**Project kick-off: three-finger adaptive robot gripper**

We supply tooling to builders of robot cells. Their cells handle mixed work (bars, boxes, castings, small turned parts), and today they change grippers between jobs. They want one three-finger gripper that adapts its grip to the work. We plan for 200 a year.

**Work**
- 10 kg with the fingers closed round it, for round work of 30 to 125 mm diameter.
- 2.5 kg between the fingertips. The tips open at least 150 mm and stay square to the palm, so that flat faces are held flat.
- The two neighbouring fingers leave at least 90 mm clear between their tips for large work, and close on each other for thin parts.
- The tips close from fully open in 1 s.
- No damage from 100 N pushing a fingertip outwards, or 100 N pressing on the palm.

**Robot and cell**
- Robot flange ISO 9409-1-63-4-M6.
- 2.46 kg complete. No more than 260 mm long from the flange. Palm housing within 160 mm square, its connectors included.
- 24 V and at most 36 W through an M8 three-pin plug; RS-485 through an M12 five-way socket. There are no other lines.
- In a stop the cell simply cuts the 24 V. The work must stay held. Staff must still be able to free a trapped part with a hand tool.
- Dry indoor cells, no coolant.

**Service**
- The cell builder changes a damaged finger within 30 minutes, with hand tools.

**Cost**
- Parts and assembly together no more than 4,000 euro.

The choice of processes and suppliers is open.

## Design

**What the grip asks of a finger**

The pinch sets the force. 2.5 kg weighs 24.5 N. With two silicone faces and an assumed friction of 0.5, a squeeze of 24.5 N only just holds it. The arm also accelerates, so I double that and ask for about 50 N at the tip. I size the drive by the 100 N knock. The 10 kg grip depends more on how far the fingers reach round the work, but with the same doubling it hangs 98 N on the thumb.

My first thought is a motor in every joint. That makes nine, plus one to set the finger spacing. A 22 mm gearmotor weighs 110 g, so ten take 1.1 kg of the 2.46 kg allowed, and the cost aim suffers as badly. I use one motor per finger and let the work itself fold the joints. Four motors weigh 0.44 kg.

Tendons could do the folding, but a finger 12.7 mm thick leaves room for a pulley of about 6 mm radius. 50 N acting 121 mm above the root pin is 6 N m, so the tendon would pull 1,000 N. A rigid link from a 28.6 mm crank carries about 220 N for the same grip. I choose links.

Each finger has three phalanges of 57.15, 38.1 and 38.1 mm. On one side the crank drives a 54 mm coupler, a rocker on the middle joint, a second coupler and an ear on the distal phalanx. On the other side two parallelograms, 22.8 by 57.15 and 12.7 by 38.1 mm, tie the tip to the finger base. Torsion springs hold the middle joint straight and the end levers on their stops, so the tip stays square to the palm. When the proximal pad meets work, the crank keeps turning: the middle phalanx folds, then the distal one curls and lifts the levers. The springs hold with about 23 N mm, which costs little grip beside several newton metres at the crank.

**Holding on without power**

The cell gives no stop signal, so the drive must lock by itself. Spur or bevel gears would need a further ratio of about 15 (5.6 N m from 0.375 N m) and a brake on each motor. A worm gives the ratio and holds by its own friction. I take module 1, a single start on a 12 mm pitch diameter, and 31 teeth, which puts the root pin 21.5 mm above the worm.

The motor gives 0.375 N m at 315 rpm. Taking 48 % efficiency, 0.375 × 31 × 0.48 = 5.6 N m at the crank, and the linkage turns that into about 50 N at the tip. The crank turns at 61°/s and needs about 45° from fully open until the tips meet, so closing takes 0.75 s.

100 N on the tip puts 11 N m on the crank, and 11 N m / 15.5 mm = 710 N on the wheel's teeth. The same 710 N runs along the worm. A double-row angular bearing, 10 × 19 × 7, takes it both ways, clamped between the finger base and the motor mount. The motor turns the worm through a cross pin that floats in a slot, so no thrust reaches the gearhead.

Mesh and coupler together load the wheel's pin with about 890 N. Half of that at a 9.35 mm arm, on a 5 mm pin, is about 340 MPa of bending. Soft stainless would yield, so the joint pins are 420, hardened and ground. The worm is case-hardened 16MnCr5 and the wheel phosphor bronze.

To free a trapped part, a small screwdriver goes through the 2 mm bore of the outer pivot and into a slot in the worm's end.

**Three drives in one palm**

From the housing's outer face to the motor's rear, one finger drive is 113.5 mm long. Thumb and opposite fingers end to end would need 227 mm, and I have 160. So the thumb's motor lies between the other two, with 36.5 mm from axis to axis, and the housing itself is 126 mm deep.

Fingers B and C swing about their own worm axes, which keeps each motor in line with its worm. A motor for each would allow separate angles, but nobody asks for that and it costs another 110 g. One motor turns a cross shaft with a right-hand and a left-hand worm, each on a bronze sector of a 51-tooth wheel. They swing 16° out and up to 10° in, at 37°/s, and they lock too.

The housing is three milled slices of 6061, each about 41 to 43 mm thick. Every pocket opens to a seam or to the top, where a cutter reaches it; a one-piece body would hide the pockets. Die casting is the alternative. If a die costs 30,000 euro, three of them put 450 euro on each hand of the first year, a ninth of the cost aim, and the bores still need machining. I mill.

The same reasoning makes all three fingers alike, so each finger part runs at 600 a year or more. Phalanges are milled from 6061, levers and couplers from 7075. Pads are laser-cut 2 mm plates with 1.15 mm of silicone moulded on. The palm plate is made the same way. It spans at most 32 mm of opening; as a strip 32 mm wide under 100 N it sees 800 N mm / 21.3 mm³ = 38 MPa.

Motors, bearings, the small plain bushes, dowel pins, screws and connectors are bought. All four gearmotors are one type.

**Leads, assembly, repair**

A drive board sits behind the thumb shell and a bus board behind the receptacles, joined by a link cable under the motors. Each motor has one six-core lead; those of B and C have slack for the swing. Two clips keep the leads off the scissor gears. The fingers carry no wires.

The scissor drive is built on its carrier and slid into the frame. The sectors go down through the hatch under the palm plate, then the mounts go in from outside and the motors from inside. Each finger is built complete with its worm and slides onto two dowels and the motor's pin. Boards, shells, wrist and coupling follow.

To change the thumb, the builder removes six shell screws, two palm screws and three base screws. B or C needs one palm screw fewer, but the two receptacle leads must be unplugged. Worm and wheel leave together, so their mesh is not disturbed.

**Check against the brief**

Not yet in the model that follows: the finer worms, the force limit and the scissor access asked for below. All three hold up its release, as do the buyer's answers on mass and thin parts.

- 10 kg enclosed, 30 to 125 mm: to be tested. I estimate that the full load holds from about 25 to 140 mm. On a 20 mm bar the tips land on the palm, and on 155 mm they barely pass the middle, so grip falls off at both ends. A hanging 125 mm bar may put more than the knock's 11 N m on the thumb's crank, which must be worked out before release.
- 2.5 kg at the tips: to be tested. With the thumb against B and C the force is there, 2 × 50 N against the 49 N asked for, but friction on oily work is not certain.
- Opening: met, 168 mm. Tips square to the palm: met for work held at the middle of the tips or higher. Wide work that touches only their lowest 5 mm makes them curl.
- Spread: met, 102 mm clear at the worst end of travel. - Thin parts between B and C: missed at 2.5 kg. The two touch at about 9° in, but they press thin parts with only 4.2 N m / 142 mm = 30 N, on bare aluminium sides. 2.5 kg would need 49 N even on silicone, so the sides need facings and the scissor drive more torque, unless the buyer allows lighter thin parts.
- Closing time: to be tested. The tips take 0.75 s now, but 0.92 s with the finer worms, which leaves little for starting and stopping. Curling right round thin work then takes up to 2 s.
- 100 N on a tip: to be tested. Flank pressure, an estimated 500 MPa, is at the upper end of what worm bronze bears. A thumb squeezed by both other fingers at peak current sees about 128 N and goes roughly a tenth beyond that pressure. To keep the small wheels, the controller must hold B and C to 50 N each, 100 N together, when both press on the thumb. The finer teeth asked for below are a fifth thinner, so the test must be made on them.
- 100 N on the palm: met, 38 MPa where 6061-T6 yields at about 240 MPa.
- Robot flange and both connectors: met, with four M6 on a 63 mm circle, a 40 mm centring recess and a 6 mm pin hole; M8 three-pin plug and M12 five-way socket.
- Mass: missed. I estimate 2.8 kg, 14 % over. The milled housing and steel motors are the price of the cost aim and the grip force. I see no cheap way to take out 0.34 kg, so I ask the buyer: may the hand weigh this?
- Length: met, 235 mm. Housing: met, 139 by 131 mm with receptacles.
- 36 W: to be tested. Four bridges at 0.9 A could draw 86 W, so the controller has to hold the limit.
- Holding without power: to be tested, with vibration. 48 % efficiency means a friction angle of 5.1° against a lead angle of 4.8°, which is a thin margin. If a worm slips the work falls, so all five worms must go to module 0.8 on a 12.6 mm pitch diameter, which lowers the lead angle to 3.6°. With 38 teeth on the wheels and 63 to the sectors' full circle the shafts stay where they are, and so does the grip: 0.375 × 38 × 0.41 = 5.8 N m.
- Release by hand: to be tested, since the screwdriver also turns the gearhead backwards. The scissor drive cannot be reached from outside, so a part pinched between B and C must slide free as one of them is opened. The frame must get a hole in line with the cross shaft, on C's side because the thumb motor's lead runs past the other end, and the shaft a screwdriver slot in that end.
- Dry cells: met. The seams and finger openings are not sealed, so coolant would get in.
- Finger change in 30 minutes: to be tested.
- 4,000 euro: not costed. Four equal motors, three equal fingers and no casting dies serve it, but quotes and an assembly time have to settle it before release.

One more thin spot: only 1.4 mm of metal is left between the sectors' dowel holes and the motor's way. Its stress when B or C is knocked sideways is still to be calculated.

design.py (build123d, millimetres) builds the pieces and their assembly, and ends with product, the parts list, where each made piece names the folder of its shop programs. Its other words: bodies: what moves as one, the first standing still; joins: how the copies of a body hold; joints: a tree, each at 0 in the pose drawn; stops: copies that meet at the end of a range; loops: pins that close a linkage; couples: gears, screws, belts and cables; springs: their two ends; cables: drawn only; order: each copy with the way it comes from, and how far; show: about six seconds of the product at work; stands: false if it is held, hung or bolted down; mounted: what a wall, door or bench holds; part_of: the larger machine; yearly: how many are made in a year; spec: the ratings, loads, sizes and flows of such a product; drives: what moves each axis; tools: tool points with their payload. Part 1 of 3:

FILE: design.py
"""Three-finger adaptive gripper: three worm-driven linkage fingers and a scissor drive in a three-slice housing."""
from functools import cache
from math import acos, asin, atan, atan2, cos, degrees, dist, hypot, pi, radians, sin, sqrt, tan
from typing import NamedTuple

from build123d import *


# ---- Housing. Heights count from its underside; the thumb is at -y.
BODY_HALF, BODY_TOP = 63, 88.9
THUMB_SEAM, FINGER_SEAM = -22.4, 20.4
FOOT_R, FOOT_BLEND, WAIST_BLEND, PANEL_BLEND = 56, 6, 12, 4.2
WAIST_LOW, WAIST_HIGH = 41.4, 59.7
WAIST = [(58.2, -63.2, 21), (65.3, 18, 40), (65.3, 63.2, 16)]  # half plans: x, y, corner radius
CROWN = [(48.6, -52.8, 10.6), (54.8, 18.4, 40), (54.8, 55.5, 8)]
PANELS = [(-1, 23, 25, 34), (1, 16.5, 22, 36)]  # side, lower edge, half width there and at the waist
PANEL_FLANK = [(-1.5, -6), (0, 0), (2, 3.8), (5, 6.5), (10, 8.5), (18, 10)]  # depth, spread
HUMP_WALL, HUMP_R = 3.6, 8.5
THUMB_GAP, CRADLE_R = 17.1, 15.8
THUMB_NOTCH = [(THUMB_GAP, 95, 0), (THUMB_GAP, 58.5, 2.6), (12.3, 58.5, 2.6), (0, 75.4, HUMP_R)]
SHOULDER = [(12.2, 93, 0), (20.1, 61.3, 3.5), (24.8, 61.3, 3.5), (36.5, 73, HUMP_R), (49, 60.5, 10), (65.5, 60.5, 5.5), (65.5, 50, 0), (70, 50, 0), (70, 93, 0)]
ROOM_R = 5.5  # corners of the pockets
THUMB_CHEEK = [(19.6, 50)]  # the wall beside the thumb ends here
THUMB_ROOMS = {  # floor: half outline
    -39.5: [(37.5, 2.6), (45.3, 13), (57.8, 41), (50.6, 43.5), (50.6, 52), (57.8, 58.5), (47.8, 86.2), (26, 86.2), (25.2, 81), (19.6, 78), *THUMB_CHEEK],
    -45: [(31, 2.6), (45, 20), (50.6, 31), (50.6, 77.5), (19.6, 77.5), *THUMB_CHEEK],
    -49: [(25.5, 3.2), (44, 21), (50.6, 33), (50.6, 77.5), (19.6, 77.5), *THUMB_CHEEK],
    -53: [(14, 3.6), (41, 24), (50.6, 37), (50.6, 69), (45, 77.5), (19.6, 77.5), *THUMB_CHEEK],
    -56: [(20, 16.5), (40, 28.5), (50.6, 40), (50.6, 63), (42, 74), (19.6, 74), *THUMB_CHEEK],
    -59.4: [(25, 21), (31, 36), (47, 40), (45, 64), (19.6, 64), *THUMB_CHEEK]}
FINGER_BOSS = [(49.5, 42.5), (45, 50)]  # the wall round the side screw
FINGER_ROOMS = {
    41: [(37.5, 2.6), (45.3, 13), (56, 26), (62.5, 42.5), *FINGER_BOSS],
    46: [(30, 2.6), (54, 26), (61.5, 42.5), *FINGER_BOSS],
    50: [(23, 3), (31, 12), (52, 26.5), (60.5, 42.5), *FINGER_BOSS],
    53: [(14, 3.6), (31, 17), (47, 25), (55.2, 34.5), (55.2, 42.5), *FINGER_BOSS],
    56: [(21, 12), (31, 26), (49, 32), (45, 50)],
    58.5: [(22, 14), (32, 35), (47, 37), (43, 50)]}
TOWER_R, TOWER_TOP, TOWER_FLOOR = 13.5, 66, 55.5  # room for the thumb's motor
FLOOR, ROOF = 7, 41.5
WINDOW = [(30.5, FLOOR), (33, 14), (53.2, 14), (55, 21), (58.5, ROOF)]
BUSH_WALL, THUMB_WALL = 15, -8  # inner faces of the frame's two walls
HATCH_STEP, HATCH_FLOOR = 5, 48
WELL = [(30, THUMB_WALL), (30, HATCH_STEP), (13, HATCH_STEP), (13, BUSH_WALL)]  # the sectors go down before the step; behind it two blocks stay as their stops
HATCH = [(25, THUMB_WALL), (25, -17), (47, -17), (47, HATCH_STEP), (37, BUSH_WALL)]  # the opening under the palm plate
SECTOR_ROOM_R, SECTOR_LIFT, THUMB_ROOM_R = 18.6, 2.8, 16.2
THUMB_SCREWS, FINGER_SCREWS = [(54.8, 48.3), (45.8, 5.3)], [(55, 47.6), (46.4, 5.3)]
THUMB_TOP_SCREW, TOWER_SCREW = (21.5, 83.5), (9.2, 84)
THUMB_GRIPS, FINGER_GRIPS, SHELL_BORE = (7.6, 28), (10.8, 29.6), 6.4
LIP_CUTTER, LIP_ASIDE, LIP_DEPTH = 6, 1, 12.9  # blunts the feather edge where a counterbore runs out through the thumb shell's corner
SHELL_DOWEL = (50, 10.4)
PIN_ACCESS = 6.5
LAMPS, LAMP_Z, LAMP_D = (6.5, 11.6, 16.7), 29.5, 3
LAMP_SEAT, LAMP_LEDGE = 7, [(-6, 18), (-6, 21), (2, 21, ROOM_R), (2, 34, 4), (23, 34, ROOM_R), (31, 36), (31, 18)]  # the wall is left thick where it holds the light pipes
PLUG_X, PLUG_Z, SEAL_T, PLUG_L = 11.5, 26.5, 1, 9
PALM = [(0, -24, 0), (17.4, -24, 3.2), (17.4, -51.8, 2), (47.7, -51.8, 9.6), (53.9, 19.8, 3), (12.3, 19.8, 3.2), (12.3, 54.4, 3)]
PALM_SCREWS = [(-33, -46.5), (33, -46.5), (-47, 13), (47, 13), (0, 48)]

# ---- Wrist and coupling
WRIST_D, WRIST_PLATE, BOSS_D, BOSS_H, WRIST_BORE = 80, 3, 46, 10, 20
COUPLING_D, COUPLING_H, COUPLING_BORE, RADIAL_DROP, RADIAL_SEAT = 78, 16, 32, 7.3, 34.5
WRIST_SCREW_R, WRIST_GRIP, WRIST_DOWEL_X = 15.5, 5.7, 27
INDEX_D, INDEX_AT = 4.76, (0, 32)
ADAPTER_PCD, ADAPTER_SEAT, ADAPTER_PIN, ADAPTER_PILOT = 63, (10.5, 6.5), 6, (40, 3)  # tool flange ISO 9409-1-63-4-M6: four M6, a 6 H7 pin hole, 40 H7 for the centring ring
BODY_Z = COUPLING_H + WRIST_PLATE

# ---- Finger. Its own axes: x to the back, y up, z across, with the drive chain at +z.
PIVOT_Y, SCISSOR_X, SCISSOR_Z = 44.45, 36.5, 61
PROXIMAL, MIDDLE, DISTAL = 57.15, 38.1, 38.1
HALF_W, HALF_T, HEEL = 15.5, 6.35, 6.4
CHEEK, LUG_OUT, LUG_IN, WEB_GAP = 11.5, 11.3, 8.4, 6.6
OPEN, SHUT, FOLD, BACK_BEND, CURL = 30, 40, 90, 25, 73  # the stops of the three phalanges
ON_PALM = 35.5  # a folded finger's tip lands on the palm at this proximal angle
BASE_LIFT, TOP_LIFT = 73, 92  # how far a wrapping grip can lift the end levers: the base lever to the proximal phalanx, the top lever from its rest
CRANK, DRIVE_LINK, ROCKER_IN, ROCKER_OUT, ROCKER_ANGLE = 28.6, 54, 14.8, 22.2, 43
EAR, LOW_LEVER, TOP_LEVER = (10.2, -5), (22.8, -19), (12.7, -4)  # length, angle at rest
LEVER_IN, LEVER_OUT, LEVER_BOSS, LEVER_END, LEVER_HUB = 2.75, 5.75, 8.3, 4, 5.7
CRANK_HUB, BASE_LEVER_HUB, BOSS_R, CRANK_SCREW_R = 12.5, 10.5, 4.7, 8.7
LINK_W, LINK_R, LINK_SLOT, LINK_PIN, EDGE = 8, 4.75, 3.2, 3, 0.3
LINK_Z = (LEVER_IN + LEVER_OUT) / 2
PIN, PIN_PLAY, PIN_HALF, BUSH_D, BUSH_L = 5, 0.03, 16.8, 7, 3
RING_GROOVE, RING_T = 4.8, 0.6  # DIN 471 for a 5 mm shaft
RECESS, BACKING, FACING = 1.6, 2, 1.15
PAD_FACE = HALF_T - RECESS + BACKING + FACING
PROXIMAL_PAD, MIDDLE_PAD, SCREW_Z = (19, 47.5), (9.8, 28.8), 9.3
PROXIMAL_BACK, MIDDLE_BACK, RELIEF_X, HUB_ROOM, WHEEL_WINDOW, COUPLER_BED = (18, 36), (16.6, 26.2), -2.3, 13.3, 16, 3.4
POCKET_HALF, POCKET_WALL = 6, 2  # the proximal phalanx is hollow under its pad
SEAT_Y, ROOF_Y, LUG_R = 12.7, 5.4, 5.3  # distal phalanx
TIP_BACK, TIP_THIN, TIP_LAND, TIP_KNEE, TIP_HALF, TIP_CROWN, TIP_BLEND = 9, -2.4, 1.8, 5, 12.9, 1.6, 3
TIP_SCREW_X, TIP_GRIP, TIP_BORE, TIP_SCALLOP = 1.9, 5.5, 6, (7.4, 9.7)  # the scallop's diameter and floor
WIRE, COIL_PITCH, COIL_R, TOP_COIL_R, BASE_COIL_R = 0.8, 0.85, 5.3, 4.8, 7.1
LEG_SLANT, LEG_SEAT_X, NOTCH_W = 61, -3.6, 3.2  # the middle spring's legs slant forward through notches, and lie on their edges
SLEEVE_D, SPRING_COLLAR, TOP_COLLAR = 7, 9, 8
BASE_LEG_ANGLE, BASE_LEG, BASE_PLATE, BASE_ROOM_R, BASE_LEG_HOLE, LEG_HOLE, LEG_PLAY = -55, 9, 4.1, 8.6, 1.8, 1.2, 0.2

# ---- Finger base and drive. Its own axes: x along the worm from the hand's middle, y up, z across.
MODULE, WHEEL_TEETH, WORM_PITCH_D, BACKLASH = 1, 31, 12, 0.1
LEAD, LEAD_ANGLE = pi * MODULE, degrees(atan(MODULE / WORM_PITCH_D))
WORM_R, WORM_ROOT = WORM_PITCH_D / 2 + MODULE, WORM_PITCH_D / 2 - 1.25 * MODULE
CENTRES = (MODULE * WHEEL_TEETH + WORM_PITCH_D) / 2
WHEEL_BACK, WHEEL_FACE, WHEEL_HUB = 12.8, -2.55, 9
WHEEL_W, WHEEL_SPAN, THROAT_DEPTH = 8, (-180, -29), 0.5 * MODULE  # the toothed rim is wider than the plain back, and wraps the worm
BASE_IN, BASE_OUT, BASE_KNEE, BASE_LEAN = 22.4, 59, 16, 3.3
BASE_TOP = CENTRES + HEEL
BASE_POCKETS = [(25.4, 70, CHEEK, CENTRES - 8.2), (29.2, 70, LEVER_OUT + 0.35, CENTRES - HUB_ROOM), (31.5, 57, WHEEL_W / 2 + 0.4, 5.5)]  # from, to, half width, floor
BASE_SCREW_R, BASE_SCREWS, BASE_SEAT = 12.25, (53, -53, 180), 56
BASE_DOWEL_R, BASE_DOWEL_SIDES, DOWEL_DEPTH = 12.5, (150, -150), 4.5
THRUST_BEARING, SHAFT_BEARING = (10, 19, 7, 12.9), (8, 16, 5, 10.2)  # bore, outside, width, inner ring
THRUST_AT, NOSE_AT, WORM_ROOM, RING_EDGE, LOCK_NUT = 20.5, 51, 15, 0.15, (12, 3)  # the nut: across flats, height
WORM_START, WORM_THREAD, WORM_END, WORM_BLEND = 15.3, (37, 50.5), 55.6, 1
FLANGE_D, FLANGE_AT, HUB_D, MOTOR_AT, MOUNT_WALL, MOUNT_ROOM = 40, 20.5, 32, 12.5, 2.5, 16.5
MOUNT_SCREW_R, THIRDS = 13.6, (0, 120, 240)
MOUNT_DOWEL, MOUNT_DOWEL_R, DOWEL_SIDES = 2, 13.7, (90, 270)  # midway between the motor's way and the journal
MOUNT_BUSH_D, MOUNT_BUSH_RIM, MOUNT_BUSH_TIGHT = 35, 36.6, 0.06
PIVOT_HEAD, PIVOT_PROUD, PIVOT_NOSE, PIVOT_HOLE = 8.6, 0.7, 56.2, 2
MOTOR_D, MOTOR_L, MOTOR_BOSS, MOTOR_PCD, MOTOR_SHAFT, MOTOR_SHAFT_L = 22, 63, 10, 17, 4, 15  # 22 mm planetary gearmotor
DRIVE_PIN, DRIVE_PIN_AT, MOTOR_FLAT_AT = 1.5, 3.8, 7  # its shaft has a cross hole and a flat
DRIVE_PIN_FREE = 1.7  # the coiled spring pin before the hole squeezes it; its ends may stay so

# ---- Scissor drive
SECTOR_TEETH, SECTOR_W, SECTOR_RING, SECTOR_SPAN, SECTOR_FACE = 51, 6, 17.5, (151.8, 201.2), 14
GEAR_TEETH, GEAR_AT, GEAR_W, GEAR_HUB, GEAR_THINNED, SET_SCREW_L = 21, 14.6, 5, (13, 5), 0.04, 3
SHAFT_Y, SHAFT_Z = SECTOR_FACE - SECTOR_W / 2, SCISSOR_Z - (MODULE * SECTOR_TEETH + WORM_PITCH_D) / 2
SCISSOR_MOTOR_X, SCISSOR_MOTOR_Y = 10, SHAFT_Y - MODULE * GEAR_TEETH
SHAFT_MIDDLE, SHAFT_D, SHAFT_END, SHAFT_STEP = 10, SHAFT_BEARING[0], 6, GEAR_AT + GEAR_W + GEAR_HUB[1]
SHAFT_HALF, CROSS_PIN_AT, SCISSOR_THREAD = 47.5, 45.2, (30, 43)  # the pins lie beyond the threads, where the shaft is not bent
LEFT_CHEEK, RIGHT_CHEEK, CARRIER_BASE, CARRIER_TOP = (-18.5, -13.5), (8, 13), 14, 41
BEARING_FLANGE = (18, 1.1)
END_PLAY = 0.05  # of the cross shaft; the spacer's length is picked at assembly to leave it
LEFT_BEARING, RIGHT_BEARING = LEFT_CHEEK[0] - BEARING_FLANGE[1], RIGHT_CHEEK[1] + BEARING_FLANGE[1]  # their outer faces
CARRIER_SCREWS, CARRIER_DOWELS, CARRIER_GRIP = [(0, -6), (0, 6)], [(-11, 0), (5, 0)], 5.7  # the screws' heads stand in the wrist's bore
SPREAD, SQUEEZE = 16, 10

# ---- Boards. Their own axes: x across, y up from the housing's underside, parts on +z.
BOARD_T, SPACER = 1.6, 5
BOARD_HOLES = [(35, 10.5), (-35, 10.5), (16.5, 44), (-16.5, 44)]
BOARD_EDGE = [(39, 7, 2), (44, 16, 2), (44, 40.5, 2), (27, 40.5, 2), (20.5, 47.8, 2), (12.5, 47.8, 1.5), (8, 43, 2)]
LINK_NOTCH = (17.5, 27.5, 16.5)  # from, to, height: the way of the link cable
MOTOR_SOCKETS = [(34, 23), (34, 33.5), (-34, 33.5), (-34, 23)]  # thumb, B, C, scissor
LINK_SOCKET, POWER_SOCKET, DATA_SOCKET = (3, 13), (31, 26.5), (-31, 26.5)
SMALL_SOCKET, LARGE_SOCKET, INLET_SOCKET = (10.8, 4.2, 4.1), (19.7, 8.5, 10.9), (7.9, 8.5, 10.9)  # JST GH, and VH of five and two ways: length, width, height
VH_PITCH, VH_ROW = 3.96, 0.5

WORK_D, WORK_BODY, WORK_BORE, WORK_Z, WORK_H = 76.2, 60.3, 54.8, 219.5, 73
PINCH, DENT = 8.8, 0.3  # the silicone gives a little
LEAN = degrees(asin((PIVOT_Y - PAD_FACE + DENT - WORK_D / 2) / (PROXIMAL + MIDDLE)))

PITCH = {2: 0.4, 2.5: 0.45, 2.845: 0.635, 3: 0.5, 3.505: 0.794, 4: 0.7, 5: 0.8, 8: 1, 10: 0.75, 12: 1}
UNC4, UNC6, PAD_SCREW_HEAD = 2.845, 3.505, 5.6  # 4-40 and 6-32
TIGHT, FREE, SEAT, K5 = -0.02, 0.03, -0.008, 0.004  # holes for pressed pins, for turning pins, for outer rings (N7); a shaft for a pressed inner ring
X, Y, Z = Vector(1, 0, 0), Vector(0, 1, 0), Vector(0, 0, 1)
ON_FLOOR = (Align.CENTER, Align.CENTER, Align.MIN)


# ================================================================ geometry
def polar(r, angle, origin=(0, 0)):
    return origin[0] + r * cos(radians(angle)), origin[1] + r * sin(radians(angle))


def heading(p, q):
    return degrees(atan2(q[1] - p[1], q[0] - p[0]))


def knee(p, r, q, s):
    """The back one of the two points that lie r from p and s from q."""
    d = dist(p, q)
    return polar(r, heading(p, q) - degrees(acos((r * r + d * d - s * s) / (2 * r * d))), p)


def linkage(proximal, middle=0, distal=None):
    """The pins of one finger. Each angle counts from the piece before; without a distal one the tip is square to the palm."""
    tip = 0 if distal is None else proximal + middle + distal
    o2 = polar(PROXIMAL, 90 + proximal)
    o3 = polar(MIDDLE, 90 + proximal + middle, o2)
    d = polar(EAR[0], EAR[1] + tip, o3)
    c = knee(o2, ROCKER_OUT, d, MIDDLE)
    b = polar(ROCKER_IN, heading(o2, c) - ROCKER_ANGLE, o2)
    a = knee((0, 0), CRANK, b, DRIVE_LINK)
    low, top = (LOW_LEVER[0], LOW_LEVER[1] + tip), (TOP_LEVER[0], TOP_LEVER[1] + tip)
    return dict(o1=(0, 0), o2=o2, o3=o3, a=a, b=b, c=c, d=d, e=polar(*low), f=polar(*low, o2), g=polar(*top, o2), h=polar(*top, o3))


def crank_angle(*angles):
    return heading((0, 0), linkage(*angles)["a"])


PINS, CRANK_ANGLE = linkage(LEAN), crank_angle(LEAN)


def outline(corners, radius=0, mirrored=False):
    """A polygon with rounded corners: (x, y), or (x, y, radius). Mirrored, the corners are its right half."""
    corners = [(c[0], c[1], c[2] if len(c) > 2 else radius) for c in corners]
    if mirrored:
        corners += [(-x, y, r) for x, y, r in corners[::-1] if x]
        corners = [c for c in corners if c[0] or c[2]]
    if sum(p[0] * q[1] - q[0] * p[1] for p, q in zip(corners, corners[1:] + corners[:1])) < 0:
        corners.reverse()
    with BuildSketch() as sketch:
        Polygon(*[c[:2] for c in corners], align=None)
        for x, y, r in corners:
            if r:
                fillet(sketch.vertices().sort_by_distance((x, y, 0))[0], r)
    return sketch.sketch


def belt(*discs):
    """The taut outline round discs (centre, radius), listed anticlockwise."""
    sides = [heading(p, q) - degrees(acos((r - s) / dist(p, q))) for (p, r), (q, s) in zip(discs, discs[1:] + discs[:1])]
    with BuildSketch() as sketch:
        with BuildLine():
            for k, (p, r) in enumerate(discs):
                q, s = discs[(k + 1) % len(discs)]
                CenterArc(p, r, sides[k - 1], (sides[k] - sides[k - 1]) % 360)
                Line(polar(r, sides[k], p), polar(s, sides[k], q))
        make_face()
    return sketch.sketch


def prism(sketch, axis, start, end, mode=Mode.ADD):
    """Extrudes a sketch along X (drawn as y, z), Y (drawn as x, z) or Z (drawn as x, y)."""
    plane = {"X": Plane.YZ.offset(start), "Y": Plane.XZ.offset(-start), "Z": Plane.XY.offset(start)}[axis]
    extrude(plane * sketch, amount=abs(end - start), dir={"X": X, "Y": Y, "Z": Z}[axis] * (1 if end > start else -1), mode=mode)


def block(x, y, z, mode=Mode.ADD):
    with Locations((min(x), min(y), min(z))):
        Box(abs(x[1] - x[0]), abs(y[1] - y[0]), abs(z[1] - z[0]), align=Align.MIN, mode=mode)


def disc(radius, centre=(0, 0)):
    with BuildSketch() as sketch:
        with Locations(centre):
            Circle(radius)
    return sketch.sketch


def spin(profile, mode=Mode.ADD, at=Plane.XY):
    """Revolves a half section (radius, z) about the z of a plane."""
    revolve(at * (Plane.XZ * outline(profile)), Axis(at.origin, at.z_dir), mode=mode)


def eased(shape, low, high, square=None):
    """Adds a plate whose chamfered edges lead it into a fork; within the sketch 'square' they stay sharp."""
    with BuildPart() as plate:
        prism(shape, "Z", low, high)
        chamfer(plate.faces().filter_by(Plane.XY).edges(), EDGE)
        if square:
            prism(shape & square, "Z", low, high)
    add(plate.part)


def both(points):
    return [(side * x, y) for x, y in points for side in (1, -1)]


class Drilling(NamedTuple):
    """A hole from its mouth along a direction: drilled, reamed or tapped, with a countersink or a counterbore (diameter, depth)."""
    at: tuple
    along: Vector
    d: float
    depth: float
    cut: str = "drill"
    blind: bool = False
    sink: float = 0
    seat: tuple = ()

    @property
    def pilot(self):
        return round(20 * {"drill": self.d, "ream": self.d - 0.2, "tap": self.d - PITCH.get(self.d, 0)}[self.cut]) / 20

    @property
    def pilot_depth(self):
        return self.depth + self.blind * {"drill": 0, "ream": 0.8, "tap": 2 * PITCH.get(self.d, 0)}[self.cut]


def reamed(at, along, d, depth, blind=False):
    return Drilling(at, along, d, depth, "ream", blind, sink=round(2 * d) / 2 + 2 * EDGE)


def tapped(at, along, d, depth, blind=True):
    return Drilling(at, along, d, depth, "tap", blind)


def drill(holes):
    for h in holes:
        r = h.d / 2
        mouth = [(h.seat[0] / 2, 0), (h.seat[0] / 2, h.seat[1]), (r, h.seat[1])] if h.seat else [(h.sink / 2, 0), (r, h.sink / 2 - r)] if h.sink else [(r, 0)]
        end = [(h.pilot / 2, h.depth), (h.pilot / 2, h.pilot_depth)] * (h.blind and h.cut != "drill")
        point = h.pilot_depth + h.blind * h.pilot / 2 / tan(radians(70))
        spin([(0, 0), *mouth, (r, h.depth), *end, (0, point)], Mode.SUBTRACT, Plane(h.at, z_dir=h.along))


def flank(teeth, top, thinned, shift=0):
    """Root, middle and top of an involute flank of 20 degrees, as (radius, angle from the tooth's middle)."""
    pitch_r = MODULE * teeth / 2
    base, root = pitch_r * cos(radians(20)), pitch_r - 1.25 * MODULE + shift
    involute = lambda r: degrees(tan(acos(min(1, base / r))) - acos(min(1, base / r)))
    thickness = LEAD / 2 - thinned + 2 * shift * tan(radians(20))
    return [(r, degrees(thickness / 2 / pitch_r) + involute(pitch_r) - involute(r)) for r in (root, 0.53 * root + 0.47 * top, top)]


def tip_radius(teeth):
    return MODULE * (teeth / 2 + 1)


def gear(teeth, thinned):
    """Spur teeth, one centred on +x."""
    side = flank(teeth, tip_radius(teeth), thinned)
    with BuildSketch() as sketch:
        with BuildLine():
            for k in range(teeth):
                middle = 360 * k / teeth
                rising, falling = ([polar(r, middle + hand * angle) for r, angle in side] for hand in (-1, 1))
                ThreePointArc(*rising)
                ThreePointArc(rising[2], polar(tip_radius(teeth), middle), falling[2])
                ThreePointArc(*falling[::-1])
                Line(falling[0], polar(side[0][0], middle + 360 / teeth - side[0][1]))
        make_face()
    return sketch.sketch


def fan(span, radius):
    return outline([(0, 0), *[polar(radius, span[0] + (span[1] - span[0]) * k / 4) for k in range(5)]])


def rim(teeth, width):
    """The corners of a worm wheel's half section."""
    return [(tip_radius(teeth) + THROAT_DEPTH, side * width / 2) for side in (-1, 1)]


def throat(teeth):
    """Hollows the rim round the worm."""
    Torus(tip_radius(teeth) + WORM_R, WORM_R, mode=Mode.SUBTRACT)


def wrap(z):
    """How far the tooth gaps rise at a distance from the wheel's middle plane, as they curve round the worm."""
    return WORM_R - sqrt(WORM_R ** 2 - z ** 2)


def worm_teeth(teeth, width, span):
    """Cuts the gaps that a right-hand worm runs in, over a span of angles; at z = 0 a tooth is centred on +x."""
    step, twist = 360 / teeth, degrees(tan(radians(LEAD_ANGLE)) / (MODULE * teeth / 2))
    sections = []
    for z in [(width + 0.2) * k / 4 for k in range(-2, 3)]:
        side = flank(teeth, tip_radius(teeth) + THROAT_DEPTH + 0.05, BACKLASH, wrap(z))
        low, high = ([polar(r, twist * z + hand * (step / 2 - angle)) for r, angle in side] for hand in (-1, 1))
        with BuildSketch(Plane.XY.offset(z)) as section:
            with BuildLine():
                ThreePointArc(*low)
                ThreePointArc(low[2], polar(side[2][0] + 0.2, twist * z), high[2])
                ThreePointArc(*high[::-1])
                Line(high[0], low[0])
            make_face()
        sections.append(section.sketch)
    gap = loft(sections, mode=Mode.PRIVATE)
    add([Rot(0, 0, (k + 0.5) * step) * gap for k in range(round(span[0] / step - 0.5), round(span[1] / step + 0.5))], mode=Mode.SUBTRACT)


GROOVE_FOOT = LEAD / 2 - 2.5 * MODULE * tan(radians(20))


def worm_groove(start, end, through):
    """Cuts a right-hand worm between two heights; on +x the groove passes the height 'through'."""
    first = start - LEAD + (through - start) % LEAD - LEAD
    flare = GROOVE_FOOT / 2 + (WORM_R + 0.2 - WORM_ROOT) * tan(radians(20))
    section = Plane.XZ * outline([(WORM_ROOT, -GROOVE_FOOT / 2), (WORM_R + 0.2, -flare), (WORM_R + 0.2, flare), (WORM_ROOT, GROOVE_FOOT / 2)])
    turn = Solid.sweep(section.face(), Edge.make_helix(LEAD, LEAD, WORM_PITCH_D / 2), is_frenet=True)
    for k in range(int((end - first) / LEAD) + 2):
        add(Pos(0, 0, first + k * LEAD) * turn, mode=Mode.SUBTRACT)


# ================================================================ housing
@cache
def skin():
    """The body: a round foot that flares to the waist, a leaning crown, and a flat panel on either side."""
    waist = outline(WAIST, mirrored=True).face()
    sides = list(waist.outer_wire().order_edges())
    front = min(range(len(sides)), key=lambda k: sides[k].center().Y)
    shares = [360 * side.length / waist.outer_wire().length for side in sides[front:] + sides[:front]]
    starts = [sum(shares[:k]) - 90 - shares[0] / 2 for k in range(len(shares))]
    foot = Face(Wire([Edge.make_circle(FOOT_R, start_angle=a, end_angle=a + share) for a, share in zip(starts, shares)]))
    with BuildPart() as body:
        loft([foot, Pos(0, 0, WAIST_LOW) * waist, Pos(0, 0, WAIST_HIGH) * waist, Pos(0, 0, BODY_TOP) * outline(CROWN, mirrored=True).face()], ruled=True)
        for height, radius in ((WAIST_HIGH, WAIST_BLEND), (WAIST_LOW, WAIST_BLEND), (0, FOOT_BLEND)):
            fillet(body.edges().filter_by_position(Axis.Z, height - 0.01, height + 0.01), radius)
        for side, edge, low, high in PANELS:
            loft([Plane.XZ.offset(-side * (BODY_HALF - depth)) * outline([(low + 0.6 * spread, edge - spread, 5 + 0.6 * spread), (high + 0.7 * spread, 50 + 0.3 * spread, 4 + 0.3 * spread)], mirrored=True)
                  for depth, spread in PANEL_FLANK])
            fillet(body.edges(Select.NEW), PANEL_BLEND)
        block((-80, 80), (-BODY_HALF, BODY_HALF), (-1, 100), Mode.INTERSECT)
    return body.part


def shell_holes(side, seam, side_screws, top_screw, side_grip, top_grip):
    """Screw seats from outside, dowel holes from the seam, and the seats of the pivot bushes."""
    depth = BODY_HALF - abs(seam)
    grips = [(p, side_grip) for p in both(side_screws)] + [(p, top_grip) for p in both([top_screw])]
    return ([Drilling((x, side * BODY_HALF, z), -side * Y, 3.4, depth, seat=(SHELL_BORE, depth - grip)) for (x, z), grip in grips]
            + [reamed((x, seam, z), side * Y, 3 + FREE, 4.5, True) for x, z in both([SHELL_DOWEL])]
            + [reamed((x, side * BODY_HALF, SCISSOR_Z), -side * Y, PIN, HUMP_WALL) for x in ((SCISSOR_X, -SCISSOR_X) if side > 0 else (0,))])


def palm_taps(low, high, depth=5.2):
    return [tapped((x, y, BODY_TOP), -Z, UNC4, depth) for x, y in PALM_SCREWS if low < y < high]


THUMB_SHELL_HOLES = [
    *shell_holes(-1, THUMB_SEAM, THUMB_SCREWS, THUMB_TOP_SCREW, *THUMB_GRIPS), *palm_taps(-BODY_HALF, THUMB_SEAM),
    *[Drilling((x, -BODY_HALF, LAMP_Z), Y, LAMP_D, LAMP_SEAT, "ream") for x in LAMPS],
    *[Drilling((side * 54, -PIVOT_Y, SCISSOR_Z + CENTRES), -side * X, PIN_ACCESS, 54 - THUMB_GAP) for side in (1, -1)]]
THUMB_LIPS = [Drilling((side * (x + LIP_ASIDE), -BODY_HALF, z), Y, LIP_CUTTER, LIP_DEPTH) for x, z in THUMB_SCREWS[:1] for side in (1, -1)]
FINGER_SHELL_HOLES = [
    *shell_holes(1, FINGER_SEAM, FINGER_SCREWS, TOWER_SCREW, *FINGER_GRIPS), *palm_taps(FINGER_SEAM, BODY_HALF),
    *[tapped((x, BODY_HALF, PLUG_Z), -Y, d, BODY_HALF - max(FINGER_ROOMS), False) for x, d in ((PLUG_X, 12), (-PLUG_X, 8))]]
WRIST_SCREWS = [polar(WRIST_SCREW_R, 30 + 60 * k) for k in range(6)]
MOUNT_SCREWS, MOUNT_DOWELS = [polar(MOUNT_SCREW_R, a) for a in THIRDS], [polar(MOUNT_DOWEL_R, a) for a in DOWEL_SIDES]
MOTOR_BORE, STOP_ANGLE = MOTOR_D + 0.6, SECTOR_SPAN[1] - 180 + SPREAD
FRAME_HOLES = [
    *[tapped((x, THUMB_SEAM, z), Y, d, depth) for d, depth, places in ((3, 9.5, both([*THUMB_SCREWS, THUMB_TOP_SCREW])), (2.5, 6.5, BOARD_HOLES)) for x, z in places],
    *[tapped((x, FINGER_SEAM, z), -Y, d, depth) for d, depth, places in ((3, 9.5, both(FINGER_SCREWS)), (2.5, 6.5, BOARD_HOLES)) for x, z in places],
    *[tapped((x, FINGER_SEAM, z), -Y, 3, FINGER_SEAM - BUSH_WALL, False) for x, z in both([TOWER_SCREW])],
    *[reamed((x, seam, z), way, 3 + TIGHT, 4, True) for seam, way in ((THUMB_SEAM, Y), (FINGER_SEAM, -Y)) for x, z in both([SHELL_DOWEL])],
    *[Drilling((w, -MOTOR_AT, SCISSOR_Z + v), Y, 2.8, MOTOR_AT + THUMB_WALL) for v, w in MOUNT_SCREWS],
    *[reamed((w, -MOTOR_AT, SCISSOR_Z + v), Y, MOUNT_DOWEL + FREE, MOTOR_AT + THUMB_WALL) for v, w in MOUNT_DOWELS],
    *[tapped((x, y, 0), Z, 4, FLOOR, False) for x, y in WRIST_SCREWS],
    *[reamed((x, y, 0), Z, 4 + TIGHT, FLOOR + 2) for x, y in both([(WRIST_DOWEL_X, 0)])],
    *[reamed((x, y, 0), Z, 3 + TIGHT, FLOOR) for x, y in CARRIER_DOWELS],
    *[Drilling((x, y, 0), Z, 4.5, FLOOR, seat=(7.5, FLOOR - CARRIER_GRIP)) for x, y in CARRIER_SCREWS],
    *palm_taps(THUMB_SEAM, FINGER_SEAM)]


def room(corners):
    """A pocket's outline, mirrored; its hollow corners are rounded for the cutter."""
    ring = [(-corners[0][0], corners[0][1]), *corners, (-corners[-1][0], corners[-1][1])]
    hollow = [(q[0] - p[0]) * (r[1] - q[1]) > (q[1] - p[1]) * (r[0] - q[0]) for p, q, r in zip(ring, ring[1:], ring[2:])]
    return outline([(x, y, ROOM_R * rounded) for (x, y), rounded in zip(corners, hollow)], mirrored=True)


def hollow_out(seam, rooms):
    """Pockets that step down from the seam and follow the skin."""
    for start, (floor, corners) in zip([seam, *rooms], rooms.items()):
        prism(room(corners), "Y", start, floor, Mode.SUBTRACT)


def cradle(radius, centre, *leans):
    """Room for a finger base: round below, open above, leaning as far as the base swings."""
    return belt((centre, radius), *[(polar(50, 90 - lean, centre), radius) for lean in sorted(leans, reverse=True)])


def make_thumb_shell():
    with BuildPart() as shell:
        add(skin())
        block((-80, 80), (-70, THUMB_SEAM), (-1, 100), Mode.INTERSECT)
        block((-14, 14), (-BODY_HALF, HUMP_WALL - BODY_HALF), (55, 72))
        prism(outline(THUMB_NOTCH, mirrored=True), "Y", -70, THUMB_SEAM, Mode.SUBTRACT)
        prism(cradle(THUMB_GAP, (0, SCISSOR_Z + 1), 0), "Y", THUMB_SEAM, HUMP_WALL - BODY_HALF, Mode.SUBTRACT)
        hollow_out(THUMB_SEAM, THUMB_ROOMS)
        floor = min(THUMB_ROOMS)
        prism(room(THUMB_ROOMS[floor]) & outline(LAMP_LEDGE), "Y", floor, LAMP_SEAT - BODY_HALF)
        drill(THUMB_SHELL_HOLES + THUMB_LIPS)
    return shell.part


def make_finger_shell():
    with BuildPart() as shell:
        add(skin())
        block((-80, 80), (FINGER_SEAM, 70), (-1, 100), Mode.INTERSECT)
        for side in (1, -1):
            centre = (side * SCISSOR_X, SCISSOR_Z)
            block((side * 24, side * 50), (BODY_HALF - HUMP_WALL, BODY_HALF), (55, 72))
            prism(outline([(side * x, z, r) for x, z, r in SHOULDER]), "Y", FINGER_SEAM, 70, Mode.SUBTRACT)
            prism(cradle(CRADLE_R, centre, side * SPREAD, -side * SQUEEZE), "Y", FINGER_SEAM, BODY_HALF - HUMP_WALL, Mode.SUBTRACT)
            prism(disc(FLANGE_D / 2 + 0.4, centre), "Y", FINGER_SEAM, BASE_IN + 0.3, Mode.SUBTRACT)
        hollow_out(FINGER_SEAM, FINGER_ROOMS)
        prism(belt(((0, 45), TOWER_R), ((0, TOWER_TOP), TOWER_R)), "Y", FINGER_SEAM, TOWER_FLOOR, Mode.SUBTRACT)
        drill(FINGER_SHELL_HOLES)
    return shell.part


def make_frame():
    """The middle slice. One wall carries the thumb, the other B and C; their motors lie side by side between the walls."""
    with BuildPart() as frame:
        add(skin())
        block((-80, 80), (THUMB_SEAM, FINGER_SEAM), (-1, 100), Mode.INTERSECT)
        prism(room(WINDOW), "Y", THUMB_SEAM, FINGER_SEAM, Mode.SUBTRACT)
        prism(room(HATCH), "Z", BODY_TOP, HATCH_FLOOR, Mode.SUBTRACT)
        prism(room(WELL), "Z", HATCH_FLOOR, ROOF - 4, Mode.SUBTRACT)
        for side in (1, -1):
            x = side * SCISSOR_X
            stop = [polar(r, -90 - side * (STOP_ANGLE + relief), (x, SCISSOR_Z)) for r, relief in ((18, 4), (20, 0), (28, 0))]  # the sector's end lands here at full spread
            prism(belt(((x, SCISSOR_Z), SECTOR_ROOM_R), ((x, SCISSOR_Z + SECTOR_LIFT), SECTOR_ROOM_R)), "Y", THUMB_SEAM, BUSH_WALL, Mode.SUBTRACT)
            prism(outline([*stop, (x + side * 19, 39), (x + side * 12, 50)]), "Y", THUMB_SEAM, BUSH_WALL, Mode.SUBTRACT)
            prism(disc(MOUNT_BUSH_D / 2, (x, SCISSOR_Z)), "Y", BUSH_WALL, FINGER_SEAM, Mode.SUBTRACT)
        prism(disc(THUMB_ROOM_R, (0, SCISSOR_Z)), "Y", FINGER_SEAM, BUSH_WALL, Mode.SUBTRACT)
        spin([(0, THUMB_SEAM), (FLANGE_D / 2 + 0.2, THUMB_SEAM), (FLANGE_D / 2 + 0.2, 0.2 - FLANGE_AT), (HUB_D / 2 + EDGE, 0.2 - FLANGE_AT), (HUB_D / 2, 0.2 + EDGE - FLANGE_AT), (HUB_D / 2, -MOTOR_AT),
              (MOTOR_BORE / 2, -MOTOR_AT), (MOTOR_BORE / 2, THUMB_WALL - EDGE), (MOTOR_BORE / 2 + EDGE, THUMB_WALL), (0, THUMB_WALL)], Mode.SUBTRACT, Plane((0, 0, SCISSOR_Z), z_dir=Y))
        drill(FRAME_HOLES)
    return frame.part


def pad_holes(places):
    return [Drilling((x, y, BACKING), -Z, 3.1, BACKING, sink=PAD_SCREW_HEAD + 0.1) for x, y in places]


def pad_places(span):
    return both([(SCREW_Z, sum(span) / 2)])


def pad_outline(span):
    return outline([(HALF_W, span[0] + 0.1), (HALF_W, span[1] - 0.1)], 0.5, mirrored=True)


def backing(shape, places):
    with BuildPart() as plate:
        prism(shape, "Z", 0, BACKING)
        drill(pad_holes(places))
    return plate.part


def facing(shape, places):
    """Silicone, moulded onto its backing."""
    with BuildPart() as rubber:
        prism(shape, "Z", BACKING, BACKING + FACING)
        drill([Drilling((x, y, BACKING + FACING), -Z, PAD_SCREW_HEAD + 0.5, FACING) for x, y in places])
    return rubber.part


def make_palm_plate():
    return backing(outline(PALM, mirrored=True), PALM_SCREWS)


def make_palm_facing():
    return facing(outline(PALM, mirrored=True), PALM_SCREWS)


def make_proximal_pad():
    return backing(pad_outline(PROXIMAL_PAD), pad_places(PROXIMAL_PAD))


def make_proximal_facing():
    return facing(pad_outline(PROXIMAL_PAD), pad_places(PROXIMAL_PAD))


def make_middle_pad():
    return backing(pad_outline(MIDDLE_PAD), pad_places(MIDDLE_PAD))


def make_middle_facing():
    return facing(pad_outline(MIDDLE_PAD), pad_places(MIDDLE_PAD))


RADIALS = [Vector(*polar(1, 60 * k)) for k in range(6)]
WRIST_H = WRIST_PLATE + BOSS_H
WRIST_PROFILE = [(WRIST_BORE / 2, 0), (WRIST_D / 2 - EDGE, 0), (WRIST_D / 2, -EDGE), (WRIST_D / 2, -WRIST_PLATE), (BOSS_D / 2 - 0.025, -WRIST_PLATE),
                 (BOSS_D / 2 - 0.025, 0.8 - WRIST_H), (BOSS_D / 2 - 0.825, -WRIST_H), (WRIST_BORE / 2, -WRIST_H)]
WRIST_HOLES = [
    *[Drilling((x, y, -WRIST_H), Z, 4.5, WRIST_H, seat=(7.5, WRIST_H - WRIST_GRIP)) for x, y in WRIST_SCREWS],
    *[Drilling((x, y, -WRIST_PLATE), Z, 4 + FREE, WRIST_PLATE, "ream") for x, y in both([(WRIST_DOWEL_X, 0)])],
    Drilling((*INDEX_AT, -WRIST_PLATE), Z, INDEX_D + FREE, WRIST_PLATE, "ream", sink=INDEX_D + 2 * EDGE),
    *[tapped(way * BOSS_D / 2 - Z * RADIAL_DROP, -way, UNC6, 9) for way in RADIALS]]
COUPLING_FLOOR = COUPLING_H - BOSS_H - 0.2
COUPLING_PROFILE = [(ADAPTER_PILOT[0] / 2 + EDGE, 0), (COUPLING_D / 2 - 0.5, 0), (COUPLING_D / 2, 0.5), (COUPLING_D / 2, COUPLING_H), (BOSS_D / 2 + 0.8, COUPLING_H), (BOSS_D / 2, COUPLING_H - 0.8),
                    (BOSS_D / 2, COUPLING_FLOOR), (COUPLING_BORE / 2, COUPLING_FLOOR), (COUPLING_BORE / 2, ADAPTER_PILOT[1]), (ADAPTER_PILOT[0] / 2, ADAPTER_PILOT[1]), (ADAPTER_PILOT[0] / 2, EDGE)]
RADIAL_HOLES = [Drilling(way * COUPLING_D / 2 + Z * (BODY_Z - RADIAL_DROP), -way, 3.8, (COUPLING_D - BOSS_D) / 2 + 0.5, seat=(6.5, COUPLING_D / 2 - RADIAL_SEAT)) for way in RADIALS]
COUPLING_HOLES = [
    *[Drilling((*polar(ADAPTER_PCD / 2, 45 + 90 * k), COUPLING_H), -Z, 6.6, COUPLING_H, seat=ADAPTER_SEAT) for k in range(4)],
    reamed((0, -ADAPTER_PCD / 2, 0), Z, ADAPTER_PIN, 7, True),
    *[Drilling((*polar(ADAPTER_PCD / 2, a + side * 21), COUPLING_H), -Z, 10, 12, blind=True) for a in (0, 180) for side in (1, -1)],  # to save weight
    Drilling((*INDEX_AT, COUPLING_H), -Z, INDEX_D + TIGHT, 7, "ream", True, INDEX_D + 2 * EDGE), *RADIAL_HOLES]


def turned(profile, holes=()):
    with BuildPart() as piece:
        spin(profile)
        drill(holes)
    return piece.part


def make_wrist():
    return turned(WRIST_PROFILE, WRIST_HOLES)


def make_coupling():
    return turned(COUPLING_PROFILE, COUPLING_HOLES)


PIVOT_PROFILE = [(PIVOT_HOLE / 2, PIVOT_NOSE), ((PIN - PIN_PLAY) / 2 - EDGE, PIVOT_NOSE), ((PIN - PIN_PLAY) / 2, PIVOT_NOSE + EDGE), ((PIN - PIN_PLAY) / 2, BODY_HALF - HUMP_WALL),
                 (PIN / 2 + 0.015, BODY_HALF - HUMP_WALL + EDGE), (PIN / 2 + 0.015, BODY_HALF), (PIVOT_HEAD / 2, BODY_HALF), (PIVOT_HEAD / 2, BODY_HALF + PIVOT_PROUD), (PIVOT_HOLE / 2, BODY_HALF + PIVOT_PROUD)]
MOUNT_BUSH_IN, MOUNT_BUSH_OUT = (HUB_D + MOUNT_BUSH_TIGHT) / 2, (MOUNT_BUSH_D + MOUNT_BUSH_TIGHT) / 2  # the thin wall closes by its interference when pressed in
MOUNT_BUSH_PROFILE = [(MOUNT_BUSH_IN, SECTOR_FACE + 0.05), (MOUNT_BUSH_RIM / 2, SECTOR_FACE + 0.05), (MOUNT_BUSH_RIM / 2, BUSH_WALL), (MOUNT_BUSH_OUT, BUSH_WALL), (MOUNT_BUSH_OUT, FLANGE_AT - 0.35),
                      (MOUNT_BUSH_OUT - EDGE, FLANGE_AT - 0.05), (MOUNT_BUSH_IN + 0.5, FLANGE_AT - 0.05), (MOUNT_BUSH_IN, FLANGE_AT - 0.55)]


def make_pivot_bush():
    """The outer pivot of a finger base; a screwdriver reaches the worm through it."""
    return turned(PIVOT_PROFILE)


def make_mount_bush():
    return turned(MOUNT_BUSH_PROFILE)


# ================================================================ finger base and worm drive
BASE_COIL_Z = WIRE / 2 + 0.05 - LEVER_BOSS
THRUST_END, BASE_DOWELS = THRUST_AT + THRUST_BEARING[2], [polar(BASE_DOWEL_R, a) for a in BASE_DOWEL_SIDES]
NOSE_BUSH = reamed((BASE_OUT, 0, 0), -X, BUSH_D + TIGHT, BASE_OUT - NOSE_AT)  # one bush takes the worm's nose and the pivot
BASE_HOLES = [
    *[Drilling((BASE_OUT, *polar(BASE_SCREW_R, a)), -X, 2.7, BASE_OUT - BASE_IN, seat=(4.8, BASE_OUT - BASE_SEAT)) for a in BASE_SCREWS],
    reamed((PIVOT_Y, CENTRES, HALF_W), -Z, PIN, 2 * HALF_W), NOSE_BUSH,
    *[reamed((BASE_IN, y, z), X, 2.5 + FREE, DOWEL_DEPTH, True) for y, z in BASE_DOWELS],
    Drilling((PIVOT_Y + BASE_COIL_R - (BASE_LEG_HOLE - WIRE) / 2, BASE_POCKETS[0][3], BASE_COIL_Z), -Y, BASE_LEG_HOLE, 2.6, blind=True)]  # the spring's leg bears on its outer wall
BASE_BORE = [(0, BASE_IN), (THRUST_BEARING[1] / 2 + EDGE, BASE_IN), (THRUST_BEARING[1] / 2, BASE_IN + EDGE), (THRUST_BEARING[1] / 2, THRUST_END), (WORM_ROOM / 2, THRUST_END), (WORM_ROOM / 2, NOSE_AT), (0, NOSE_AT)]


def make_finger_base():
    with BuildPart() as base:
        prism(belt(((0, 0), HALF_W), ((50, 0), HALF_W)), "X", BASE_IN, BASE_OUT)
        prism(outline([(BASE_IN, -20), (BASE_OUT, -20), (BASE_OUT, BASE_KNEE, 20), (BASE_OUT - BASE_LEAN, BASE_TOP, 2.5), (BASE_IN, BASE_TOP)]), "Z", -20, 20, Mode.INTERSECT)
        for start, end, half, floor in BASE_POCKETS:
            prism(outline([(start, -half), (end, -half), (end, half), (start, half)], min(2.6, half - 0.1)), "Y", floor, 40, Mode.SUBTRACT)
        spin(BASE_BORE, Mode.SUBTRACT, Plane.YZ)
        drill(BASE_HOLES)
    return base.part


MOTOR_SCREWS = [polar(MOTOR_PCD / 2, a) for a in THIRDS]
MOUNT_PROFILE = [(MOTOR_BOSS / 2 + 0.015, MOTOR_AT), (HUB_D / 2 - 0.32, MOTOR_AT), (HUB_D / 2 - 0.02, MOTOR_AT + EDGE), (HUB_D / 2 - 0.02, FLANGE_AT), (FLANGE_D / 2, FLANGE_AT), (FLANGE_D / 2, BASE_IN),
                 (THRUST_BEARING[1] / 2 + EDGE, BASE_IN), (THRUST_BEARING[1] / 2, BASE_IN - EDGE), (THRUST_BEARING[1] / 2, THRUST_AT), (MOUNT_ROOM / 2, THRUST_AT),
                 (MOUNT_ROOM / 2, MOTOR_AT + MOUNT_WALL), (MOTOR_BOSS / 2 + 0.015, MOTOR_AT + MOUNT_WALL)]
MOUNT_L = BASE_IN - MOTOR_AT
MOUNT_HOLES = [
    *[Drilling((x, y, BASE_IN), -Z, 2.2, MOUNT_L, seat=(4.2, MOUNT_L - MOUNT_WALL)) for x, y in MOTOR_SCREWS],
    *[tapped((x, y, MOTOR_AT), Z, 2.5, MOUNT_L, False) for x, y in MOUNT_SCREWS + [polar(BASE_SCREW_R, a) for a in BASE_SCREWS]],
    *[reamed((x, y, MOTOR_AT), Z, MOUNT_DOWEL + TIGHT, DOWEL_DEPTH, True) for x, y in MOUNT_DOWELS],
    *[reamed((x, y, BASE_IN), -Z, 2.5 + TIGHT, DOWEL_DEPTH, True) for x, y in BASE_DOWELS]]


def make_motor_mount():
    """Carries the gearmotor, clamps the thrust bearing's outer ring in the base, and is the inner journal of the scissor axis."""
    return turned(MOUNT_PROFILE, MOUNT_HOLES)


WORM_NECK, WORM_SEAT, WORM_NOSE, NUT_D = WORM_ROOT - 0.1, (THRUST_BEARING[0] + K5) / 2, (PIN - PIN_PLAY) / 2, THRUST_BEARING[0]
WORM_GROOVE_AT = PIVOT_Y + LEAD * (CRANK_ANGLE + 90) * WHEEL_TEETH / 360
WORM_COLLAR, WORM_WAIST, WORM_TAIL, NUT_RELIEF = (6.2, 30), (WORM_NECK, 32), (4.5, THRUST_AT - LOCK_NUT[1]), (4.45, THRUST_AT - 0.3, THRUST_AT + 1.2)  # radius, places

WORM_PROFILE = [
    (0, WORM_END), (WORM_NOSE - EDGE, WORM_END), (WORM_NOSE, WORM_END - EDGE), (WORM_NOSE, NOSE_AT), (WORM_NOSE + 0.5, WORM_THREAD[1]),
    (WORM_NECK, WORM_THREAD[1]), (WORM_R, WORM_THREAD[1] - WORM_BLEND), (WORM_R, WORM_THREAD[0] + WORM_BLEND), (WORM_NECK, WORM_THREAD[0]), WORM_WAIST, WORM_COLLAR, (WORM_COLLAR[0], THRUST_END),
    (WORM_SEAT, THRUST_END), (WORM_SEAT, NUT_RELIEF[2]), (NUT_RELIEF[0], NUT_RELIEF[2]), NUT_RELIEF[:2], (NUT_D / 2, NUT_RELIEF[1]), (NUT_D / 2, WORM_TAIL[1] + 0.5), WORM_TAIL,
    (WORM_TAIL[0], WORM_START + EDGE), (WORM_TAIL[0] - EDGE, WORM_START), (0, WORM_START)]
WORM_BORE = Drilling((0, 0, WORM_START), Z, MOTOR_SHAFT + 0.2, 13, blind=True, sink=MOTOR_SHAFT + 1.2)
RELEASE_SLOT, DRIVE_SLOT = (0.6, 1), (DRIVE_PIN_FREE + 0.1, 2.1)  # width, depth; the drive slot stays in the plain tail, short of the thread


def make_worm():
    """Its bearing is clamped between the collar and a nut, and takes the thrust both ways. The motor's pin floats in a slot and passes torque only."""
    with BuildPart() as worm:
        spin(WORM_PROFILE)
        worm_groove(*WORM_THREAD, WORM_GROOVE_AT)
        drill([WORM_BORE])
        for (width, depth), end in ((RELEASE_SLOT, WORM_END), (DRIVE_SLOT, WORM_START)):
            block((-NUT_D, NUT_D), (-width / 2, width / 2), (end - depth, end + depth), Mode.SUBTRACT)
    return worm.part


CRANK_SCREWS, CRANK_DOWEL = [polar(CRANK_SCREW_R, a) for a in (110, 230)], polar(CRANK_SCREW_R, 30)
WHEEL_HOLES = [*[tapped((x, y, LEVER_IN), -Z, 2.5, LEVER_IN - WHEEL_FACE, False) for x, y in CRANK_SCREWS],
               reamed((*CRANK_DOWEL, LEVER_IN), -Z, 3 + TIGHT, LEVER_IN - WHEEL_FACE)]
WHEEL_BORE = reamed((0, 0, LEVER_BOSS), -Z, PIN, 2 * LEVER_BOSS)
WHEEL_HUB_R = (WHEEL_HUB - PIN_PLAY) / 2
WHEEL_PROFILE = [(0, -LEVER_BOSS), (WHEEL_HUB_R - EDGE, -LEVER_BOSS), (WHEEL_HUB_R, EDGE - LEVER_BOSS), (WHEEL_HUB_R, -WHEEL_W / 2), *rim(WHEEL_TEETH, WHEEL_W),
                 (WHEEL_HUB_R, WHEEL_W / 2), (WHEEL_HUB_R, LEVER_BOSS - EDGE), (WHEEL_HUB_R - EDGE, LEVER_BOSS), (0, LEVER_BOSS)]


def toothed_part(span, back):
    """Teeth over a span of angles, and a plain back."""
    with BuildSketch() as sketch:
        add(fan(span, 40))
        Circle(back)
        fillet(sketch.vertices().filter_by(lambda v: abs(hypot(v.X, v.Y) - back) < 0.01 and min(abs((heading((0, 0), (v.X, v.Y)) - a + 180) % 360 - 180) for a in span) < 0.1), 1.6)
    return sketch.sketch


def wheel_blank():
    """One hub carries the crank, the other the base lever; both lie in recesses within the rim."""
    with BuildPart() as wheel:
        spin(WHEEL_PROFILE)
        throat(WHEEL_TEETH)
        prism(toothed_part(WHEEL_SPAN, WHEEL_BACK), "Z", -LEVER_BOSS, LEVER_BOSS, Mode.INTERSECT)
        recess = disc(20) - (fan(WHEEL_SPAN, 40) - disc(WHEEL_BACK)) - disc(WHEEL_HUB_R)
        for floor, side in ((LEVER_IN, 1), (WHEEL_FACE, -1)):
            prism(recess, "Z", floor, side * LEVER_BOSS, Mode.SUBTRACT)
        drill([WHEEL_BORE, *WHEEL_HOLES])
    return wheel.part


def make_worm_wheel():
    with BuildPart() as wheel:
        add(wheel_blank())
        worm_teeth(WHEEL_TEETH, WHEEL_W, WHEEL_SPAN)
    return wheel.part


# ================================================================ levers and couplers
LEVER_T = LEVER_OUT - LEVER_IN


def lever_holes(side, bore, *ends):
    """The bore on the sleeve or hub and the eyes for the link pins, from the side of the boss."""
    return [reamed((0, 0, side * LEVER_BOSS), -side * Z, bore, LEVER_BOSS - LEVER_IN),
            *[reamed((*end, side * LEVER_OUT), -side * Z, LINK_PIN + FREE, LEVER_T) for end in ends]]


CRANK_HOLES = [reamed((0, 0, LEVER_OUT), -Z, WHEEL_HUB, LEVER_T), reamed((CRANK, 0, LEVER_OUT), -Z, LINK_PIN + FREE, LEVER_T), reamed((*CRANK_DOWEL, LEVER_OUT), -Z, 3, LEVER_T),
               *[Drilling((x, y, LEVER_OUT), -Z, 2.7, LEVER_T, sink=5.7) for x, y in CRANK_SCREWS]]
ROCKER_ENDS = [polar(ROCKER_IN, -ROCKER_ANGLE), (ROCKER_OUT, 0)]
LOW_END, TOP_END = polar(*LOW_LEVER), polar(*TOP_LEVER)
HOOK_LEG, HOOK_R, HOOK_LEAVES = 3.4, 1.2, 20
HOOK_AT = polar(HOOK_LEG + HOOK_R, HOOK_LEAVES - 90, polar(TOP_COIL_R, HOOK_LEAVES))
ROCKER_HOLES, BASE_LEVER_HOLES, MIDDLE_LEVER_HOLES = lever_holes(1, SLEEVE_D, *ROCKER_ENDS), lever_holes(-1, WHEEL_HUB, LOW_END), lever_holes(-1, SLEEVE_D, LOW_END, TOP_END)
TOP_LEVER_HOLES = [*lever_holes(-1, SLEEVE_D, TOP_END), Drilling((*HOOK_AT, -LEVER_OUT), Z, LEG_HOLE, LEVER_T)]
SQUARE_R = 8.5  # nearer to a boss than this, a lever's edges are not chamfered
RIM_ROOM = (WHEEL_BACK - 0.3, rim(WHEEL_TEETH, WHEEL_W)[0][0] + 0.3, -WHEEL_W / 2 - 0.2)  # the base lever's groove for the wheel's rim: radii and floor


def make_crank():
    """Its lower edge is arched to pass over the pivot bush."""
    with BuildSketch() as shape:
        add(belt(((0, 0), CRANK_HUB), ((CRANK, 0), LEVER_END)))
        Rectangle(40, 20, align=(Align.MIN, Align.MAX), mode=Mode.SUBTRACT)
        Circle(CRANK_HUB)
        add(disc(LEVER_END, (CRANK, 0)))
        for x, radius in ((CRANK_HUB, 4), (CRANK - LEVER_END, 2.6)):
            fillet(shape.vertices().sort_by_distance((x, 0, 0))[0], radius)
    with BuildPart() as crank:
        eased(shape.sketch, LEVER_IN, LEVER_OUT, disc(CRANK - 2 * LEVER_END))
        drill(CRANK_HOLES)
    return crank.part


def boss(radius, side):
    spin([(0, side * LEVER_IN), (radius, side * LEVER_IN), (radius, side * (LEVER_BOSS - EDGE)), (radius - EDGE, side * LEVER_BOSS), (0, side * LEVER_BOSS)])


def lever(shape, side, holes, square=SQUARE_R):
    with BuildPart() as piece:
        eased(shape, side * LEVER_IN, side * LEVER_OUT, disc(square))
        boss(BOSS_R, side)
        drill(holes)
    return piece.part


def make_rocker():
    return lever(belt(((0, 0), LEVER_HUB), *[(end, LEVER_END) for end in ROCKER_ENDS]), 1, ROCKER_HOLES)


def make_middle_lever():
    return lever(belt(((0, 0), LEVER_HUB), (LOW_END, LEVER_END), (TOP_END, LEVER_END)), -1, MIDDLE_LEVER_HOLES)


def make_top_lever():
    """Its flat heel rests under the distal phalanx."""
    return lever(belt(((0, 0), ROOF_Y - 0.2), (TOP_END, LEVER_END), *[((x, ROOF_Y - 2), 2) for x in (7, 4.5)]), -1, TOP_LEVER_HOLES)


def make_base_lever():
    """Its flat heel rests on the floor of the base; its boss guides the spring, whose leg lies against the wall of a slot."""
    wall, (inside, outside, floor) = BASE_COIL_R + WIRE / 2, RIM_ROOM
    slot = Rot(0, 0, BASE_LEG_ANGLE) * outline([(wall - 2.8, -1.3), (wall, -1.3), (wall, BASE_LEG + 1.3), (wall - 2.8, BASE_LEG + 1.3)], 1.3)
    with BuildPart() as piece:
        eased(belt(((0, 0), BASE_LEVER_HUB), *[((x, 2 - HUB_ROOM), 2) for x in (7, 9.5)], (LOW_END, LEVER_END)), -LEVER_IN, -LEVER_OUT, disc(outside + 1))
        prism(disc(BASE_ROOM_R) + slot, "Z", -BASE_PLATE, -LEVER_OUT, Mode.SUBTRACT)
        prism(disc(outside) - disc(inside), "Z", -LEVER_IN, floor, Mode.SUBTRACT)
        boss(BASE_COIL_R - WIRE / 2 - 0.8, -1)  # the coil closes by 0.4 when it is wound up
        drill(BASE_LEVER_HOLES)
    return piece.part


DRIVE_COUPLER, RETURN_COUPLER, UPPER_COUPLER = (DRIVE_LINK, 6.2, 18, 17), (PROXIMAL, 6.2, 18, 15), (MIDDLE, 5.5, 11.5, 12)  # length, depth, lower and upper slot


def coupler_holes(length):
    return [Drilling((0, y, LINK_W / 2), -Z, LINK_PIN + TIGHT, LINK_W, "ream", sink=LINK_PIN + 0.4) for y in (0, length)]


def coupler(length, depth, low_slot, high_slot):
    """A link forked at both ends, with a straight back and a hollow front."""
    with BuildPart() as link:
        with BuildSketch(Plane.XY.offset(-LINK_W / 2)) as shape:
            add(outline([(LINK_R - depth, 0), (LINK_R, 0), (LINK_R, length), (LINK_R - depth, length)]))
            with Locations((0, 0), (0, length)):
                Circle(LINK_R)
            fillet(shape.vertices().filter_by_position(Axis.X, LINK_R - depth - 0.01, LINK_R - depth + 0.01), 3.2)
        extrude(amount=LINK_W)
        chamfer(link.faces().filter_by(Plane.XY).edges(), EDGE)
        for start, end in ((-10, low_slot - LINK_SLOT / 2), (length - high_slot + LINK_SLOT / 2, length + 10)):
            prism(belt(((start, 0), LINK_SLOT / 2), ((end, 0), LINK_SLOT / 2)), "X", -10, 10, Mode.SUBTRACT)
        drill(coupler_holes(length))
    return link.part


def make_drive_coupler():
    return coupler(*DRIVE_COUPLER)


def make_return_coupler():
    return coupler(*RETURN_COUPLER)


def make_upper_coupler():
    return coupler(*UPPER_COUPLER)


# ================================================================ phalanges and tip
SLOT_R = 1.6  # the cutter's radius in the forks
